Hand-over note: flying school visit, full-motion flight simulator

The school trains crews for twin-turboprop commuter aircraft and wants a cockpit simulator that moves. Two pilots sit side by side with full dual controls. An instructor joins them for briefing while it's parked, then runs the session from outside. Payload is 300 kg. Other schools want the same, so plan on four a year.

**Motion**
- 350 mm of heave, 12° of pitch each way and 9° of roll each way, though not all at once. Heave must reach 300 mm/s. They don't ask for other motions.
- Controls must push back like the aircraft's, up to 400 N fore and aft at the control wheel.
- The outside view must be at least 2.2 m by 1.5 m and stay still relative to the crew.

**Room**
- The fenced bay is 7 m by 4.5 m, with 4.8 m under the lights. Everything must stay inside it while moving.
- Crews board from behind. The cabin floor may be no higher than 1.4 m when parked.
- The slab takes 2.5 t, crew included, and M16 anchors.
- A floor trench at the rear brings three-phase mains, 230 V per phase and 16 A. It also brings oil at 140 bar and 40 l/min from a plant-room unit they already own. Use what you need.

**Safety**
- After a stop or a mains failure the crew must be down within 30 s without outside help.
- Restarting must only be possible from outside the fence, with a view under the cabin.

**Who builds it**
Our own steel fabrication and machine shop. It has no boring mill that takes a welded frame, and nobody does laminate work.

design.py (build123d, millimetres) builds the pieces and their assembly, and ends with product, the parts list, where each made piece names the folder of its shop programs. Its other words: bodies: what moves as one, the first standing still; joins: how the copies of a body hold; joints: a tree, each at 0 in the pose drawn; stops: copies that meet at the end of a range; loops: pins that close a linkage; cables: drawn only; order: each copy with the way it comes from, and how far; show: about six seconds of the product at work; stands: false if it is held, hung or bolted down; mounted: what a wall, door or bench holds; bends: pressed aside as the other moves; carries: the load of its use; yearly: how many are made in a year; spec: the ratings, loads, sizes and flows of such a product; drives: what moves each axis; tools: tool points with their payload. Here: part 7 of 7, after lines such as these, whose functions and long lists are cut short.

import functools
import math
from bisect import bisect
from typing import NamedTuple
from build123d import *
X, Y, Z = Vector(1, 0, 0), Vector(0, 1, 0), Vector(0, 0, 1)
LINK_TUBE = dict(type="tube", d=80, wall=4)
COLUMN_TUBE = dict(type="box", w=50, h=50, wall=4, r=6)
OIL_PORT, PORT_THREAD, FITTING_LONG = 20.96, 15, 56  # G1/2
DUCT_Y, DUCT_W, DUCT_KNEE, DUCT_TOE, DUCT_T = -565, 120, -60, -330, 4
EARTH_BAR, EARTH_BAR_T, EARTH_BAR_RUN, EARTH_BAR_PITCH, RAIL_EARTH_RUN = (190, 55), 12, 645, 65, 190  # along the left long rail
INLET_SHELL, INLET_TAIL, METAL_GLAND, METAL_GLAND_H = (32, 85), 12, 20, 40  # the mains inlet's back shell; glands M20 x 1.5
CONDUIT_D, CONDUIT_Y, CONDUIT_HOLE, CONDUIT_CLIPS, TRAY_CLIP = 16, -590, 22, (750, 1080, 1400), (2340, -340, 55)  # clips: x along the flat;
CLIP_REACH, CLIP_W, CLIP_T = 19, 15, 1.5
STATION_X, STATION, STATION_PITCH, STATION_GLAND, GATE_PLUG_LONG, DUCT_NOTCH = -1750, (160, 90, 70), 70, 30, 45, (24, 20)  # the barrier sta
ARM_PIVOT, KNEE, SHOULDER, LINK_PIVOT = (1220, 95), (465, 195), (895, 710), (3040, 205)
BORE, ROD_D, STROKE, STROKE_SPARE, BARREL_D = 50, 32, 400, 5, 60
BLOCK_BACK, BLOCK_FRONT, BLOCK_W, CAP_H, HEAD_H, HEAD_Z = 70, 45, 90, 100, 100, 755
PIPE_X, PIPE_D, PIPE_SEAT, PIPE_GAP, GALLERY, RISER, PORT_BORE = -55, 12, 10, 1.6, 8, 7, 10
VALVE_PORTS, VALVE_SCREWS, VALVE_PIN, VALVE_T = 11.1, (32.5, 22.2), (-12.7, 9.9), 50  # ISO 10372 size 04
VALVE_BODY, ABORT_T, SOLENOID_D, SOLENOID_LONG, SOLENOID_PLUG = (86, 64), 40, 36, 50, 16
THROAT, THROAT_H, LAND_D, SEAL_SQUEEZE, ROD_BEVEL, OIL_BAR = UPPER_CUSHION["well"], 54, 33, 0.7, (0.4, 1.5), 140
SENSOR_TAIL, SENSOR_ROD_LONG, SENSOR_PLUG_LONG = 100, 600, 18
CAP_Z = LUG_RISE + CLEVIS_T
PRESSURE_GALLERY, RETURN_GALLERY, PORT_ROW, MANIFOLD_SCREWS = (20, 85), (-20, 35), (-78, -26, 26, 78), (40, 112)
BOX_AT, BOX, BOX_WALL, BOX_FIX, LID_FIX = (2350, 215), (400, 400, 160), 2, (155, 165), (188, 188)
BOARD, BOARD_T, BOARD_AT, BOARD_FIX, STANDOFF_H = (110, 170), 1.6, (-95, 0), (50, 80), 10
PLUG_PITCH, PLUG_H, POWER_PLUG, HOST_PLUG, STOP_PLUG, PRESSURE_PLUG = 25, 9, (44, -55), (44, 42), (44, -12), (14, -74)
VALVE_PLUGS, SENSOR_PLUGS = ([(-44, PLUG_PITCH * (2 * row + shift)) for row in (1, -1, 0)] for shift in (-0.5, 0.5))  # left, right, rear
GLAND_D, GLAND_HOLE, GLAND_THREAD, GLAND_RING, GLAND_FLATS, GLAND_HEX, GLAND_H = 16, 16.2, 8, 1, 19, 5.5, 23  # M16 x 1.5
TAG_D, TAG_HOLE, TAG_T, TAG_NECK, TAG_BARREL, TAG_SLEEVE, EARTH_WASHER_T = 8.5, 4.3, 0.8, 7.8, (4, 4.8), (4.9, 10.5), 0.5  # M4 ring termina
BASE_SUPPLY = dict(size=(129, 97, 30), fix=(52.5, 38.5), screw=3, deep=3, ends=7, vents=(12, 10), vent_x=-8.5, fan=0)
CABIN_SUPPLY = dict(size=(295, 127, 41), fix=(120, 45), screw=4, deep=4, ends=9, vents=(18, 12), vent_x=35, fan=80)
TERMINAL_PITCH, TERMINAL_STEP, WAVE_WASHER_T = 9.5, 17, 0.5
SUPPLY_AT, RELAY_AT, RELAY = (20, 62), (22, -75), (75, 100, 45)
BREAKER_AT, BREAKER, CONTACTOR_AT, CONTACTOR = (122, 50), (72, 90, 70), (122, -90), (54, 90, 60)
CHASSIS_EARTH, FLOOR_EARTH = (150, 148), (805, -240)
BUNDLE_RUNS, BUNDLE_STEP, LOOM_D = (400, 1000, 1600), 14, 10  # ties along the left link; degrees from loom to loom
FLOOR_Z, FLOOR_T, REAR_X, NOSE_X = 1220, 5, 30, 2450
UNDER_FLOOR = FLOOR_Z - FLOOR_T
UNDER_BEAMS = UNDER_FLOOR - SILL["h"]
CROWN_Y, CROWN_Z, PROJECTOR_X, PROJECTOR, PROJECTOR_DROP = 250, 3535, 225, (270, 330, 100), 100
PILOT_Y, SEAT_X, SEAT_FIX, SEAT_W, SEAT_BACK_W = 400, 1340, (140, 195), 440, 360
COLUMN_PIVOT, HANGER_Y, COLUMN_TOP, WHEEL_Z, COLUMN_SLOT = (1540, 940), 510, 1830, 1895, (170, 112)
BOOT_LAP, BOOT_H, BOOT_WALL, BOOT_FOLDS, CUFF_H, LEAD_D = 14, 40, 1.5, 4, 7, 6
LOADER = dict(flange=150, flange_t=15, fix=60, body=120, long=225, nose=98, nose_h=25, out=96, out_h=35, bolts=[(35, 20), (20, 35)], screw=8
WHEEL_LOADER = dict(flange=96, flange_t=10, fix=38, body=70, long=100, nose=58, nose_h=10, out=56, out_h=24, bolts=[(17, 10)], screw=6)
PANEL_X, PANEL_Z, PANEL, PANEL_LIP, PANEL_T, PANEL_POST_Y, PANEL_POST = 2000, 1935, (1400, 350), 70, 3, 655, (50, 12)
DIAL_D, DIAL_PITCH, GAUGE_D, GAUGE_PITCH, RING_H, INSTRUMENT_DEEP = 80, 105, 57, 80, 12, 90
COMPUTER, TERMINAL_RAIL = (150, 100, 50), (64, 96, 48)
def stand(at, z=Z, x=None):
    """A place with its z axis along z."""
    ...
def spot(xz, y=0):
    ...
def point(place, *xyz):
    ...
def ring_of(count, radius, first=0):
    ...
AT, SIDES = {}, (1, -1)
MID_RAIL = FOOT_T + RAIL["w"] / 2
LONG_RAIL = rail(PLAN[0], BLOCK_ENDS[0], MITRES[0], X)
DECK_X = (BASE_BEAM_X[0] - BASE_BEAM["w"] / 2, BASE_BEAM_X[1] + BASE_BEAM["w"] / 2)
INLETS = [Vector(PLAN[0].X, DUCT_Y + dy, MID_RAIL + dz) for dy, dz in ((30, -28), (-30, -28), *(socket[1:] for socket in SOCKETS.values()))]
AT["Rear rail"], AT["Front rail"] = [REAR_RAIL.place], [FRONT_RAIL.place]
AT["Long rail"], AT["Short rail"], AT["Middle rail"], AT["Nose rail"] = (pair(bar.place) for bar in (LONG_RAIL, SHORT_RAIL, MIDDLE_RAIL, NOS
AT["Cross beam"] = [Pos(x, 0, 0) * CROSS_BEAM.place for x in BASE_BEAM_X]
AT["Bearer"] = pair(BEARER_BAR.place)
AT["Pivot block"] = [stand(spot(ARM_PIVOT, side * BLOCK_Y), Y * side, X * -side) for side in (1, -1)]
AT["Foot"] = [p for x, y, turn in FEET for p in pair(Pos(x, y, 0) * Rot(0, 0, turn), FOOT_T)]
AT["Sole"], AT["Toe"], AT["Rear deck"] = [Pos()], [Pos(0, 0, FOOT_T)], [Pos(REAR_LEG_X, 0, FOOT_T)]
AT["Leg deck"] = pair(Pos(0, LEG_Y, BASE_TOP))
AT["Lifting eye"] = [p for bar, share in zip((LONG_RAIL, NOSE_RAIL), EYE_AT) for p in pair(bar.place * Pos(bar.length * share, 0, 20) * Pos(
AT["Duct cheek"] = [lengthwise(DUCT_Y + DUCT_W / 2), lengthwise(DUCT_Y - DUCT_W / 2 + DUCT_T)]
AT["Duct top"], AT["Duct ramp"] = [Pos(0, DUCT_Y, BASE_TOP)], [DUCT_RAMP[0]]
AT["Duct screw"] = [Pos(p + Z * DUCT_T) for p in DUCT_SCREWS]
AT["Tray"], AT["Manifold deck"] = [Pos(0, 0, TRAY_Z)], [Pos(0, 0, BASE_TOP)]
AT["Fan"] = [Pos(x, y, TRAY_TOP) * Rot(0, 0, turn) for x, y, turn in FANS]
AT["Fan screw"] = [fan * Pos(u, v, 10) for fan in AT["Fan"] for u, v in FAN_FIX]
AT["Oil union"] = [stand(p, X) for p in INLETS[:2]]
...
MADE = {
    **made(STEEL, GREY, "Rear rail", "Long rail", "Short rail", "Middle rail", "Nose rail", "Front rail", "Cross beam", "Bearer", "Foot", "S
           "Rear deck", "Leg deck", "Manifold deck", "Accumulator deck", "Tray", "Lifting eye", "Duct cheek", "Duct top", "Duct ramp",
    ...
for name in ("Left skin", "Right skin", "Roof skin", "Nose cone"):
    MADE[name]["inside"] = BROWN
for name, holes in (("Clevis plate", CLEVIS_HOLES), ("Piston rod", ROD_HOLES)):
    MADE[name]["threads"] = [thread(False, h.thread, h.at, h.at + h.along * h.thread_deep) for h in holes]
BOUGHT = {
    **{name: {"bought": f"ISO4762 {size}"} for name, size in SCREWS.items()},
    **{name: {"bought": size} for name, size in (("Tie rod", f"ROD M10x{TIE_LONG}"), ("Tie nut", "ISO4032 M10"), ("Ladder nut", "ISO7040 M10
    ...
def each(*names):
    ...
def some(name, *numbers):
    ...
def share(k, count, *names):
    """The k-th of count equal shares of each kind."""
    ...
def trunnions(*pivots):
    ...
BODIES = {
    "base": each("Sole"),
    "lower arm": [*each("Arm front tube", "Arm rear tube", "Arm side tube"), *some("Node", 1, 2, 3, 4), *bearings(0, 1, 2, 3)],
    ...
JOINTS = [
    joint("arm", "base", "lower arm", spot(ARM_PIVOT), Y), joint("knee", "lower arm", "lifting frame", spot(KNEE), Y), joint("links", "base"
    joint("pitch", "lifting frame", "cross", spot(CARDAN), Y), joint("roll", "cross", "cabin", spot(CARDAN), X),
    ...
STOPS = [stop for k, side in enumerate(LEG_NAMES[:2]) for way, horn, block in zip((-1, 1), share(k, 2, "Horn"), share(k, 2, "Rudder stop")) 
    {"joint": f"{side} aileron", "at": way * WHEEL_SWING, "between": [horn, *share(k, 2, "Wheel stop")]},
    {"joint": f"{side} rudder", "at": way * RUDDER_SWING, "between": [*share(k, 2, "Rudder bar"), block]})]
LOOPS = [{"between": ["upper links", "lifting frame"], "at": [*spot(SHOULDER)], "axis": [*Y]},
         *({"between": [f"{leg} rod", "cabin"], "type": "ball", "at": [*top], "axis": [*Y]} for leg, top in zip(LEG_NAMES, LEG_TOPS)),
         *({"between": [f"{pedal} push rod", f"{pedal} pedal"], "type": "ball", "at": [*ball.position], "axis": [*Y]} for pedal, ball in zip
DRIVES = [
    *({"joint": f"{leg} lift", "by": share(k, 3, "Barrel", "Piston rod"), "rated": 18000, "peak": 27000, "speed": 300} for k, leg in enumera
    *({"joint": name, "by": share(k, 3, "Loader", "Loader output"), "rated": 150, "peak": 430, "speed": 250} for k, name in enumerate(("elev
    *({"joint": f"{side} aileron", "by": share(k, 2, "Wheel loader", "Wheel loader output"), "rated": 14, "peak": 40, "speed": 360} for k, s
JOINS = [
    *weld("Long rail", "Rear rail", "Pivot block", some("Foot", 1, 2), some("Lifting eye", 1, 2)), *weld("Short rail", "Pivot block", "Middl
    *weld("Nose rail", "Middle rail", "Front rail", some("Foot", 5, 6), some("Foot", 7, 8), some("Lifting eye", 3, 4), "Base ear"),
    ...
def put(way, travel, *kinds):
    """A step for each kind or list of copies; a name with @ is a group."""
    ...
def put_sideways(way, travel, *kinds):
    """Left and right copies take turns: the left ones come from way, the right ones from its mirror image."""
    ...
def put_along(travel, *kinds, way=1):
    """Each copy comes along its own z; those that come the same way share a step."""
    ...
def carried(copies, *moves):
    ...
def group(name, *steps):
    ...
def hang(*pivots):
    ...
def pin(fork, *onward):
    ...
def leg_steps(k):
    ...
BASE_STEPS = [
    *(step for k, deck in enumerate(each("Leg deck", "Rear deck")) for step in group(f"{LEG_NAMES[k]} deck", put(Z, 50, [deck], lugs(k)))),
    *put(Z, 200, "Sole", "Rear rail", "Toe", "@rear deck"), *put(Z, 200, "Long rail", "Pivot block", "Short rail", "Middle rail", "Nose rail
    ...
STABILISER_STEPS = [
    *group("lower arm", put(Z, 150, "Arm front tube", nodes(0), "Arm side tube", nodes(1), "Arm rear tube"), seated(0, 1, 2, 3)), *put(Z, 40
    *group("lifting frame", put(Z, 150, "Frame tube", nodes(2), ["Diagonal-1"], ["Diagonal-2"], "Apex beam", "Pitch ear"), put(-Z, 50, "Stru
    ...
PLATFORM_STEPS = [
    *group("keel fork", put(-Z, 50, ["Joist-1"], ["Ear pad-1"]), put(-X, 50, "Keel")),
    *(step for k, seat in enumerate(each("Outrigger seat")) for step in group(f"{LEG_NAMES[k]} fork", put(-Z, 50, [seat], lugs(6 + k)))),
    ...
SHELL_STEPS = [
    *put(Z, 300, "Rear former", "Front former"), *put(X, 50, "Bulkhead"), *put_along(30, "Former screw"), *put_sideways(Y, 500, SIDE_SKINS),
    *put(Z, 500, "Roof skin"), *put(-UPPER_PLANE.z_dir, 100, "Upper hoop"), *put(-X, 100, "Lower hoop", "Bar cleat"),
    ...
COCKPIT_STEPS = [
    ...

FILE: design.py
    *put(-X, 100, "Nosing", "Lower rim", "Upper rim", "Cross bar", "Bar pad", "Bar end plate"), *put(Z, 100, "Armrest"), *put_along(40, "Bar screw", "Armrest screw", "Outrigger screw")]
OUTSIDE_STEPS = [
    *put(Vector(1, 0, 1.5), 1200, "Nose cone"),
    *group("instructor's seat", put(Z, 50, "Seat pan", "Seat stay"), put(X, 30, some("Strap", 1, 2))), *carried("@instructor's seat", Vector(-20, 0, 20), -X * 500), *put_along(20, "Pan screw"),
    *group("ladder", put(-X, 50, "Ladder plate", "Stringer"), put(LADDER_BACK, 50, "Tread bracket"), put(Z, 50, "Tread", "Handrail"), put(X, 30, ["Strap-3"])), *put(-X, 200, "@ladder"),
    *put_along(100, "Ladder bolt"), *carried("Ladder nut", X * 40, -Z * 200, Y * 800), *put_along(30, "Strap screw"),
    *group("gantry", put(Z, 50, "Crown post", "Crown beam", "Jib"), put(X, 200, each("Slot nut")[:2]), put_along(70, "Jib screw"), put(-Z, 50, "Gantry beam"), put_along(70, share(1, 4, "Post screw"), share(3, 4, "Post screw")), put(-Z, 50, "Gantry post", "Foot rail"),
           put_along(70, share(0, 4, "Post screw"), share(2, 4, "Post screw")), put_along(20, "End cap")),
    *put(Z, 100, "@gantry"), *put_along(60, "Saddle screw"), *put(-Z, 30, "Projector"), *put_along(60, "Projector screw"),
    *put_sideways(Y, 50, "Mast", "Prop", "Tie"), *put_along(70, "Mast screw", "Tie screw"), *put(-X, 50, "Screen rail"), *put_sideways(Y, 700, each("Slot nut")[2:]), *put_along(100, "Screen rail screw"), *put(-X, 60, "Screen")]
ORDER = [*BASE_STEPS, *STABILISER_STEPS, *(step for k in range(3) for step in leg_steps(k)),
         *group("cabin", PLATFORM_STEPS, SHELL_STEPS, COCKPIT_STEPS), *put(Z, 600, "@cabin"),
         *hang(10), *carried(trunnions(11)[:1], -X * 80, Y * 1200), *put(-X, 40, trunnions(11)[1:]), *put(-X, 60, "Spacer"), *pin(6), *pin(7), *pin(8, -Z * 300, -Y * 1000), *OUTSIDE_STEPS]


def heading_between(a, b):
    """From one span of a cable to the next; level at a crest, in a dip and where the cable lies down."""
    mean = a / a.length ** 2 + b / b.length ** 2
    return mean if a.Z * b.Z > 0 else Vector(mean.X, mean.Y)


def cable(d, finish, *way):
    """way names a body and then its points; the first and the last is a place whose z leaves the terminal."""
    stops = []
    for item in way:
        if isinstance(item, str):
            body = item
        else:
            stops.append((body, item.position if isinstance(item, Location) else Vector(item)))
    spans = [b[1] - a[1] for a, b in zip(stops, stops[1:])]
    headings = [Plane(way[1]).z_dir, *map(heading_between, spans, spans[1:]), -Plane(way[-1]).z_dir]
    return {"d": d, "finish": finish, "through": [[body, [*at], [*heading.normalized()]] for (body, at), heading in zip(stops, headings)]}


hose, lead, loom = (functools.partial(cable, d, "black rubber") for d in (20, LEAD_D, LOOM_D))

white_lead, earth, jumper = functools.partial(cable, 7, "white plastic"), functools.partial(cable, 5, "#b5b520 plastic"), functools.partial(cable, 4, "grey plastic")
hose_end = lambda name, k: AT[name][k] * Pos(0, 0, FITTING_LONG)
terminals = lambda name, size: lambda u, row=1: AT[name][0] * Pos(u, row * (size[1] / 2 - 8), size[2] + 8)
supply_terminals = lambda name, unit: lambda k: AT[name][0] * stand((unit["size"][0] / 2 - 2, 3 + (k + 0.5) * TERMINAL_PITCH - unit["size"][1] / 2, 14), X)
rack_terminals = lambda name, size: lambda v, end=-1: AT[name][0] * stand((end * size[0] / 2, v, 20), X * end)  # the lower row, or with end = 1 the upper
base_supply, cabin_supply, cockpit_supply = supply_terminals("Base supply", BASE_SUPPLY), supply_terminals("Cabin supply", CABIN_SUPPLY), supply_terminals("Cockpit supply", BASE_SUPPLY)
from_supply = lambda k: [base_supply(k), *(point(base_supply(k), 0, 0, run) + Z * rise for run, rise in ((45, 45), (0, 90)))]
breaker, contactor, relay = terminals("Mains breaker", BREAKER), terminals("Contactor", CONTACTOR), terminals("Safety relay", RELAY)
mains_rail, supply_rail, computer = rack_terminals("Mains terminals", TERMINAL_RAIL), rack_terminals("Supply terminals", TERMINAL_RAIL), rack_terminals("Cockpit interface", COMPUTER)
board_plug = lambda at: AT["Amplifier board"][0] * Pos(*at, BOARD_T + PLUG_H)
entry = lambda k: [point(GLANDS[k], 0, 0, z) for z in (-22, -6, GLAND_H - 3, GLAND_H + 14)]  # outward through a gland
over_box = lambda x, y, down=35: point(BOX_PLACE, x, y, BOX[2] - down)
earth_tag = lambda k: AT["Earth tag"][k] * stand((TAG_NECK + TAG_SLEEVE[1], 0, TAG_BARREL[0] / 2 + 0.5), X)
valve_plug = lambda k: AT["Servo valve"][k] * VALVE_PLUG * Pos(0, 0, VALVE_PLUG_LONG)
abort_plug = lambda k: AT["Abort valve"][k] * SOLENOID * Pos(0, 0, SOLENOID_LONG + SOLENOID_PLUG)
sensor_plug = lambda k: AT["Stroke sensor"][k] * SENSOR_PLUG * Pos(0, 0, SENSOR_PLUG_LONG)
loader_plug = lambda k: LOADERS[k] * stand(Z * -LOADER["long"], -Z)
wheel_plug = lambda k: WHEEL_LOADERS[k] * stand((0, 0.4 * WHEEL_LOADER["body"], -0.8 * WHEEL_LOADER["long"]), Y)  # under the motor
contacts = lambda switch, v=0: switch * stand((0, v, -47), -Z)
projector_plug = lambda v: AT["Projector"][0] * stand((4 - PROJECTOR[0] / 2, v, -PROJECTOR_DROP - PROJECTOR[2] / 2), -X)
along_floor = lambda y, d: [(1560, y, 170), (1430, y, 60), (ARM_PIVOT[0] + 60, y, d / 2 + 2), (ARM_PIVOT[0] - 60, y, d / 2 + 2)]  # down from the cross beams and under the lower arm
through_floor = lambda hole, u, v: [Vector(LOOM_HOLES[hole][0] + u, LOOM_HOLES[hole][1] + v, z) for z in (FLOOR_Z + 40, FLOOR_Z + 10, UNDER_FLOOR - 10, UNDER_BEAMS + 40)]
by_left_rail = lambda run, out, z: point(LONG_RAIL.place, RAIL_EARTH_RUN + run, MID_RAIL - z, out)
BELOW, RACK_WAYS = UNDER_BEAMS - 20, ring_of(9, 18)


def to_socket(name, y, d=LOOM_D):
    """From the cross beams along the floor to a socket in the rear rail."""
    end = AT[name][0] * stand(Z * -20, -Z)
    return [(1950, y, 170), *along_floor(y, d), (900, y - 360, 34), (480, y - 720, 50), point(end, 0, 0, 110), end]


def riser(y, low, high):
    """A straight run in the column, between its units and its cover."""
    return [Vector(RACK_MIDDLE[0] + 25, y, z) for z in (low, low + 30, high - 30, high)]


def up_rack(end):
    """Into a terminal from below."""
    at, lowest = end.position, mains_rail(0).position.Z
    return [*riser(at.Y, lowest - 30, at.Z - 85), end] if at.Z > lowest + 1 else [end]


def in_rack(low, high):
    """From the upper row of one unit to a terminal further up."""
    return ["cabin", low, *riser(high.position.Y, low.position.Z + 85, high.position.Z - 75), high]


def to_cabin(k, end):
    """Beside the box to the pivot of the left link, up the link under its ties, in a hanging loop to its gland in the cabin's floor, and on to the column's terminal."""
    y, u, lie = 440 + 12 * k, 11 * (k - 1.5), ring_of(1, (LINK_TUBE["d"] + LOOM_D + 1) / 2, 90 + BUNDLE_STEP * (1.5 - k))[0]
    gland = [point(AT["Loom gland"][-1 - k], 0, 0, z) for z in (METAL_GLAND_H + 60, METAL_GLAND_H, -10, -40)]
    return [(2130, y + 50, 190), (2650, y, 170), (2830, y - 65, 205), (2900, y - 60, 280), (2885, y, 330), "upper links", *(point(on_link(run), *lie, 0) for run in (260, 290, *BUNDLE_RUNS, 1720)),
            "cabin", (1170, 420 + u, 700), (1130, 220 + u, 640), (1030, 30 + u, 760), (gland[0].X + 20, -55 + 3 * u, 960), *gland, *up_rack(end)]


def from_rack(k, end):
    """From a terminal down the column and through the floor."""
    return ["cabin", *up_rack(end)[::-1], *through_floor(0, *RACK_WAYS[k])]


def to_projector(k):
    """Out of the column's top, round the rim and up the gantry."""
    way = [(700, -130, 2590), (400, -520, 2645), (290, -560, 2690), (330, -600, 2850), (376, -628, 2950), (376, -620, 3180), (370, -420, 3270), (150, -150, 3300), (30, -70, 3380)]
    return [*entry(-1 - k), *(Vector(p) + Vector(-7, 7, 0) * k for p in way), projector_plug(40 * k - 60)]


through_clip = lambda clip: [point(clip, u, 0, CONDUIT_D / 2) for u in (CLIP_W, -CLIP_W)]
CONDUIT_ENDS = AT["Conduit gland"][0] * Pos(0, 0, METAL_GLAND_H - 12), AT["Inlet shell"][0] * Pos(0, 0, INLET_SHELL[1] - 12)
CONDUIT_WAY = [point(CONDUIT_ENDS[0], 0, 0, 30), *through_clip(AT["Conduit clip"][-1]), point(AT["Conduit clip"][-1], -130, 0, CONDUIT_D / 2 + 3),
               *((x, CONDUIT_Y, MID_RAIL) for x in (DECK_X[1] + 30, DECK_X[1], DECK_X[0], DECK_X[0] - 30)),
               *(at for clip in AT["Conduit clip"][-2::-1] for at in through_clip(clip)), point(CONDUIT_ENDS[1], 0, 0, 30)]
station_gland = lambda out: point(AT["Gate station"][0], STATION[0] / 2 + out, 0, STATION_GLAND)
side_contacts = lambda switch, side: switch * stand((side * 10.5, 0, -42), X * side)
dials, gauges = (lambda *turn, name=name: [AT[name][k] for k in turn] for name in ("Flight instrument", "Engine gauge"))
INSTRUMENT_BUSES = [dials(6, 9, 10, 7, 8, 11) + gauges(2, 1, 0, 3, 4, 5), dials(0, 3, 4, 1, 2, 5)]  # the captain's with the engines', and the first officer's
bus_plug = lambda place, side: place * stand((8 * side, 0, -INSTRUMENT_DEEP), -Z)  # in on the left, out on the right

# Oil: 140 bar and 40 l/min from a remote pump unit, which has the tank, filters and its own relief valve; by the two unions and the shut-off valve to the manifold, and from
#   there a pressure and a return hose to each leg, and through its abort valve to its servo valve. Pressure is the second fitting of each leg. Every hose has a swivel nut
#   at both ends. The manifold's relief valve guards the accumulator at 160 bar; a fitter locks the shut-off valve, opens the drain valve and sees the gauge fall to zero.
#   The hoses are 2SN DN 10 to EN 853, for 330 bar and bends of R 130 or more.
# 3 x 230 V 16 A: mains inlet -> its back shell and a steel conduit -> breaker -> base supply and two fans (L3, 0.8 A), and two looms to the fused mains terminals.
#   Steady loom, L2, straight from the breaker: projector (1.3 A) and cockpit supply (0.5 A), which run on through every stop and boarding.
#   Switched loom, through the contactor, drives only: one loader on each phase (3.8 A, 11.5 A at peak) and the cabin supply (L1, 3.5 A at peak). The worst phase carries 15 A.
# Earth: mains inlet -> the breaker's earth terminal -> tags on the box's wall (the lid has its strap), the chassis and the left rail; by both mains looms -> mains terminals
#   -> tags on column, cover and cabin floor.
# 24 V 4.5 A, base supply: amplifier board (0.4 A), which drives the three servo valves (15 mA each) and feeds the three stroke sensors and the pressure sensor;
#   safety relay and contactor (0.3 A); dump valve and three abort valves (3.3 A).
# 24 V 40 A, cabin supply, switched -> fused supply terminals: two wheel loaders (4.9 A each, 14.7 A at peak; 16 A fuses). All loaders have drive and encoder inside and
#   no brake; without power the columns sink on their buffers, and wheels and rudder bars turn as far as their stops.
# 24 V 4.5 A, cockpit supply, steady -> fused supply terminals: computer (1.5 A), two chains of instruments (2 A in all), the quadrant with the selectors (0.1 A); 2 A fuses.
# Signals: base socket -> amplifier board (commands and positions, 1 to 9 V; pressure; the host's watchdog contact; the fault relays' read-back). Network socket -> computer,
# from there the bus goes with the supply in each loader's, instrument's and
#   the quadrant's cable.
# Stop circuit, two channels: the stop buttons on pedestal and column (supply terminals, stop loom) and on the control box, the gate station's stop button and the barrier's
#   gate switch (gate socket), and in each channel a fault relay of its own, all in series -> safety relay. Each fault relay drops at 23 mm of following error, an open command
#   or wiper, overtravel, or a silent host. The safety relay's first contact holds the contactor and the board's relays in the servo valves' leads; its second the dump valve
#   and the abort valves, which shut the stored oil off from the legs and let the cabin sink to park, also when the mains fail; its third the pump (gate station).
#   Only the key at the gate station, outside the barrier, resets it, and only while every command is within 23 mm of its leg. A fitter takes the key in with him.
# A cable is drawn as one line for all its cores, and a unit's terminal row as one block
CABLES = [
    *(hose("base", hose_end("Manifold nipple", 2 + k), *over_beam, *along_floor(-60 - 60 * k, 20)[2:], (560, -440 - 50 * k, 12), (330, INLETS[k].Y + 10, 35), hose_end("Oil union", k))
      for k, over_beam in enumerate((((1545, -30, 215), (1400, -55, 50)), ((1560, -75, 160), (1430, -120, 60))))),
    *(hose("base", hose_end("Manifold nipple", 4 + k), (1545, 55 - 50 * k, 165 - 15 * k), *along_floor(70 - 70 * k, 20)[1:], (560, side * 190, 12), (340, side * 300, 110),
           "rear barrel", (275, side * 245, 260), hose_end("Leg nipple", 5 - k))
      for k, side in enumerate(SIDES)),
    hose("base", hose_end("Manifold nipple", 6), (1560, 150, 255), (1490, 360, 300), "left barrel", (1605, 680, 400), hose_end("Leg nipple", 1)),
    hose("base", hose_end("Manifold nipple", 7), (1480, 220, 200), (1370, 800, 180), (1385, 1210, 195), "left barrel", (1555, 1345, 335), hose_end("Leg nipple", 0)),
    hose("base", hose_end("Manifold nipple", 0), (1460, -220, 235), (1370, -800, 180), (1385, -1210, 195), "right barrel", (1555, -1345, 335), hose_end("Leg nipple", 3)),
    hose("base", hose_end("Manifold nipple", 1), (1560, -150, 210), (1490, -360, 275), "right barrel", (1605, -680, 400), hose_end("Leg nipple", 2)),
    # From the sockets
    loom("base", breaker(-18), over_box(85, 40, 22), *(point(AT["Conduit gland"][0], 0, 0, z) for z in (-45, -15)), CONDUIT_ENDS[0], *CONDUIT_WAY, CONDUIT_ENDS[1], AT["Inlet shell"][0] * Pos(0, 0, INLET_TAIL)),
    cable(CONDUIT_D, "black plastic", "base", CONDUIT_ENDS[0], *CONDUIT_WAY, CONDUIT_ENDS[1]),  # liquid-tight flexible steel conduit round that loom
    loom("base", board_plug(HOST_PLUG), over_box(-100, 75, 55), *entry(10), *to_socket("Base socket", 360)),
    lead("base", relay(-30), over_box(-70, 30, 28), *entry(18), *to_socket("Gate socket", 330, LEAD_D)),

    lead("base", AT["Gate plug"][0] * Pos(0, 0, GATE_PLUG_LONG), *((x, DUCT_Y, LEAD_D / 2 + 0.5) for x in (DUCT_TOE + 120, DUCT_TOE - 30, STATION_X + 300)), station_gland(GLAND_H + 20),
         station_gland(GLAND_H), station_gland(-BOX_WALL), side_contacts(AT["Stop button"][3], 1)),
    jumper("base", side_contacts(AT["Stop button"][3], -1), side_contacts(AT["Reset button"][0], 1)),
    # In the box
    lead("base", breaker(-26, -1), over_box(80, 45, 30), *from_supply(0)[::-1]), loom("base", breaker(0, -1), over_box(122, -20, 36), contactor(0)),
    earth("base", breaker(18), over_box(115, 115, 40), over_box(90, 145, 105), earth_tag(0)),
    earth("base", breaker(8), over_box(128, 125, 35), over_box(105, 180, 55), earth_tag(5)),
    lead("base", relay(18, -1), over_box(32, -115, 66), over_box(5, -120, 59), contacts(AT["Stop button"][2])),
    lead("base", *from_supply(6), over_box(-25, 20, 50), board_plug(POWER_PLUG)), lead("base", *from_supply(5), over_box(35, 20, 42), relay(28)),
    lead("base", relay(-18), over_box(-25, -22, 62), board_plug(STOP_PLUG)), lead("base", relay(28, -1), over_box(78, -122, 48), contactor(-18, -1)),
    # To the base and the legs
    earth("base", breaker(28), over_box(130, 30, 15), over_box(40, -150, 20), over_box(-80, -175, 70), *entry(14), (2060, 120, 200), (1950, 250, 170), *along_floor(250, 5),
          by_left_rail(660, -60, 4.5), by_left_rail(560, 70, 4.5), by_left_rail(400, 130, 4.5), by_left_rail(160, 55, 60), earth_tag(1)),
    *(white_lead("base", *from_supply(1 + k), over_box(10, 40), over_box(-90, -130 - 10 * k, 55), *entry(k), (2060, 10, 190), (2110, -90, 150), (2260, -140, 125), point(fan, 190, 0, 16), fan * stand((90, 0, 5), X))
      for k, fan in enumerate(AT["Fan"])),
    lead("base", relay(-28, -1), over_box(-50, -115, 55), *entry(2), (2020, 60, 260), (1920, -10, 420), AT["Dump valve"][0] * Pos(0, 0, 89)),
    lead("base", board_plug(PRESSURE_PLUG), *entry(3), (2030, 200, 210), (1900, 270, 245), AT["Pressure sensor"][0] * Pos(0, 0, 80)),
    lead("base", board_plug(VALVE_PLUGS[1]), *entry(4), (2050, 60, 185), (2040, -150, 185), (2040, -780, 175), (1900, -900, 180), (1640, -900, 190), "right barrel", (1565, -1030, 310), valve_plug(1)),
    lead("base", board_plug(SENSOR_PLUGS[1]), *entry(5), (2040, 80, 175), (2030, -150, 178), (2055, -780, 180), (1980, -1000, 300), "right barrel", (1925, -1055, 480), sensor_plug(1)),
    lead("base", relay(-16, -1), over_box(-60, -100, 28), *entry(15), (2060, 50, 215), (2050, -150, 195), (2050, -780, 185), (1900, -915, 180), (1700, -930, 190), "right barrel", (1650, -1035, 275), abort_plug(1)),
    lead("base", board_plug(VALVE_PLUGS[2]), *entry(6), (1950, 285, 170), *along_floor(285, 6), (500, 270, 5), (365, 130, 90), "rear barrel", (375, 45, 225), valve_plug(2)),
    lead("base", board_plug(SENSOR_PLUGS[2]), *entry(7), (1950, 305, 170), *along_floor(305, 6), (440, 310, 5), (240, 300, 130), "rear barrel", (70, 130, 320), (35, 40, 370), sensor_plug(2)),
    lead("base", relay(-4, -1), over_box(-50, -70, 24), *entry(16), (1950, 268, 170), *along_floor(268, 6), (500, 255, 5), (345, 115, 80), "rear barrel", (325, 35, 160), abort_plug(2)),
    lead("base", board_plug(VALVE_PLUGS[0]), *entry(8), (2040, 400, 185), (1960, 700, 170), (1660, 880, 190), "left barrel", (1565, 1030, 310), valve_plug(0)),
    lead("base", board_plug(SENSOR_PLUGS[0]), *entry(9), (2050, 420, 175), (2030, 780, 180), (1980, 1000, 300), "left barrel", (1925, 1055, 480), sensor_plug(0)),
    lead("base", relay(8, -1), over_box(-30, -50, 20), *entry(17), (2045, 400, 200), (1970, 710, 180), (1710, 910, 190), "left barrel", (1650, 1035, 275), abort_plug(0)),
    # To the cabin: stop loom, switched and steady mains loom, network
    loom("base", relay(6), over_box(0, 30, 28), over_box(-80, 150, 55), *entry(13), (2062, 445, 182), *to_cabin(0, supply_rail(40))),
    loom("base", contactor(10, -1), over_box(110, -90, 26), over_box(0, 60, 26), over_box(-100, 130, 45), *entry(12), (2048, 438, 200), *to_cabin(1, mains_rail(22))),
    loom("base", breaker(-13, -1), over_box(70, 45, 22), over_box(-80, 115), *entry(11), (2032, 428, 205), *to_cabin(2, mains_rail(-40))),
    loom("base", *to_socket("Network socket", 345)[::-1], *to_cabin(3, computer(-30))),
    # In the column
    earth("cabin", mains_rail(44), earth_tag(3)), earth("cabin", mains_rail(44, 1), earth_tag(4)),
    earth("cabin", mains_rail(36), *through_floor(0, -11, 0)[:3], (835, -85, 1165), (FLOOR_EARTH[0], -170, 1185), earth_tag(2)),
    lead(*in_rack(mains_rail(20, 1), cabin_supply(0))), loom("cabin", cabin_supply(7), supply_rail(-38, 1)),
    lead(*in_rack(mains_rail(-32, 1), cockpit_supply(0))), lead(*in_rack(supply_rail(4, 1), cockpit_supply(5))),
    lead(*in_rack(supply_rail(-20, 1), computer(-18))), jumper(*in_rack(mains_rail(4, 1), computer(15))),
    lead(*in_rack(supply_rail(40, 1), contacts(AT["Stop button"][1]))),
    white_lead("cabin", mains_rail(-40, 1), *riser(-15, 1580, 2500), (900, -70, 2590), *to_projector(0)),
    white_lead("cabin", computer(30, 1), (881, -82, 2608), *to_projector(1)),
    # To the cockpit
    lead(*from_rack(0, supply_rail(28)), (1050, 0, BELOW), (1200, 0, BELOW), (1480, 0, BELOW), *through_floor(1, -8, 0)[::-1], contacts(AT["Stop button"][0])),
    lead(*from_rack(1, supply_rail(-10)), (1050, 10, BELOW), (1200, 10, BELOW), (1480, 10, BELOW), *through_floor(1, 8, 0)[::-1], point(AT["Quadrant"][0], 0, 0, -90), AT["Quadrant"][0] * stand(X * 4, -Z)),
    jumper("cabin", AT["Quadrant"][0] * stand(X * -4, -Z), point(AT["Quadrant"][0], -70, -30, -95), contacts(AT["Selector"][0], -5)),
    *(jumper("cabin", contacts(a, 5), (a.position + b.position) / 2 - Z * 75, contacts(b, -5)) for a, b in zip(AT["Selector"], AT["Selector"][1:])),
    *(lead(*from_rack(k, supply_rail(v)), *((x, side * 20, BELOW) for x in (1050, 1200, 1750, 1980)), *through_floor(2, 0, side * 8)[::-1],
           (PANEL_X + 170, side * 30, 1650), (PANEL_X + 190, bus[0].position.Y * 0.7, 1830), bus_plug(bus[0], -1)) for k, v, side, bus in zip((5, 2), (4, -20), SIDES[::-1], INSTRUMENT_BUSES)),
    *(jumper("cabin", bus_plug(a, 1), (a.position + b.position) / 2 + X * (INSTRUMENT_DEEP + 40), bus_plug(b, -1)) for bus in INSTRUMENT_BUSES for a, b in zip(bus, bus[1:])),
    loom(*from_rack(6, mains_rail(9)), (1000, -200, BELOW), (1300, -760, 980), (1470, -860, 945), loader_plug(0)),
    *(loom(*from_rack(k, mains_rail(v)), (1050, side * 60, BELOW), (1200, side * 70, BELOW), (1750, side * 120, BELOW), (1900, side * 150, BELOW - 10), (2140, side * 330, 900), loader_plug(n))
      for n, k, v, side in zip((1, 2), (3, 7), (-15, -3), SIDES)),
    *(lead(*from_rack(k, supply_rail(v)), (1050, side * 80, BELOW), (1200, side * 120, BELOW), (1400, side * 320, BELOW - 20), "columns",
           *(spot(xz, side * (PILOT_Y - (COLUMN_TUBE["h"] + LEAD_D + 1) / 2)) for xz in (*((COLUMN_PIVOT[0], z) for z in (1110, 1140, 1245, 1270)), (1580, 1350), (1750, 1670), (1815, 1760))), wheel_plug(n))
      for n, k, v, side in zip((0, 1), (4, 8), (-42, -33), SIDES))]

# Oil ways: the manifold's two galleries; in a leg, a hose port to the valve, the valve to the room under the piston and to the feed pipe, and that to the room over the piston.
oil_way = lambda place, inlet, outlet, bore: {"of": "oil", "bar": OIL_BAR, "in": [*point(place, *inlet)], "out": [*point(place, *outlet)], "bore": bore}
valve_port = lambda u, v: (2 - BLOCK_BACK, u, CAP_Z + VALVE_Z + v)
FLOWS = [*(oil_way(MANIFOLD_AT, *((PORT_THREAD - HALF_X, y, z) for y in PORT_ROW[1::2]), 8) for z in (P_Z, T_Z)),
         oil_way(LEGS[0], (PIPE_X, BLOCK_W / 2 - PORT_THREAD, CAP_Z + VALVE_Z), valve_port(VALVE_PORTS, 0), 6),
         oil_way(LEGS[0], valve_port(0, -VALVE_PORTS), (0, 0, CAP_Z + VALVE_Z - VALVE_PORTS), 6),
         oil_way(LEGS[0], valve_port(0, VALVE_PORTS), (PIPE_X, 0, CAP_TOP + 20), 6),
         oil_way(LEGS[0], (PIPE_X, 0, HEAD_Z - 20), (-(ROD_D + BORE) / 4, 0, HEAD_Z - 20), 3)]

product = {
    "name": "L-410 cockpit simulator on a three-axis hydraulic motion base",
    "yearly": 4,
    "pieces": {**MADE, **BOUGHT},
    "bodies": BODIES,
    "joins": JOINS,
    "joints": JOINTS,
    "stops": STOPS,
    "loops": LOOPS,
    "bends": [[boot, column] for boot, column in zip(each("Column boot"), each("Column foot"))],
    "drives": DRIVES,
    "tools": [{"on": "Floor-1", "at": [SEAT_X, 0, FLOOR_Z + 600], "payload_kg": 300}],
    "carries": [{"on": each("Seat"), "newtons": 2000}, {"on": ["Seat pan-1"], "newtons": 1000}, {"on": ["Tread-3"], "newtons": 1000}],
    "stands": False, "mounted": [*each("Foot"), "Sole-1"],  # by M16 floor anchors, which belong to the building
    "cables": CABLES,
    "order": ORDER,
    "show": [{"move": {"left lift": 200, "right lift": 200, "rear lift": 200, "left power": 25, "right power": 25}, "seconds": 1},
             {"move": {"left lift": 330, "right lift": 330, "rear lift": 80, "elevator": -6}, "seconds": 0.7},
             {"move": {"left lift": 90, "right lift": 330, "rear lift": 200, "elevator": 0, "left aileron": -60, "right aileron": -60, "left rudder": -20, "right rudder": -20}, "seconds": 1.2},
             {"move": {"left lift": 330, "right lift": 90, "left aileron": 60, "right aileron": 60, "left rudder": 20, "right rudder": 20}, "seconds": 1.2},
             {"move": {"left lift": 100, "right lift": 100, "rear lift": 280, "elevator": 5, "left power": -25, "right power": -25, "left aileron": 0, "right aileron": 0, "left rudder": 0, "right rudder": 0}, "seconds": 1.2},
             {"move": {"left lift": 0, "right lift": 0, "rear lift": 0, "elevator": 0, "left power": 0, "right power": 0}, "seconds": 1.4}],
    "spec": {"grams": 1650000,
             "volts": 230, "flows": FLOWS, "loads": [{"in": copy, "bar": OIL_BAR} for copy in each("Barrel", "Feed pipe", "Manifold")],
             "mates": [["Manifold-1", "G1/2"], ["Cap-1", "G1/2"]]},
}
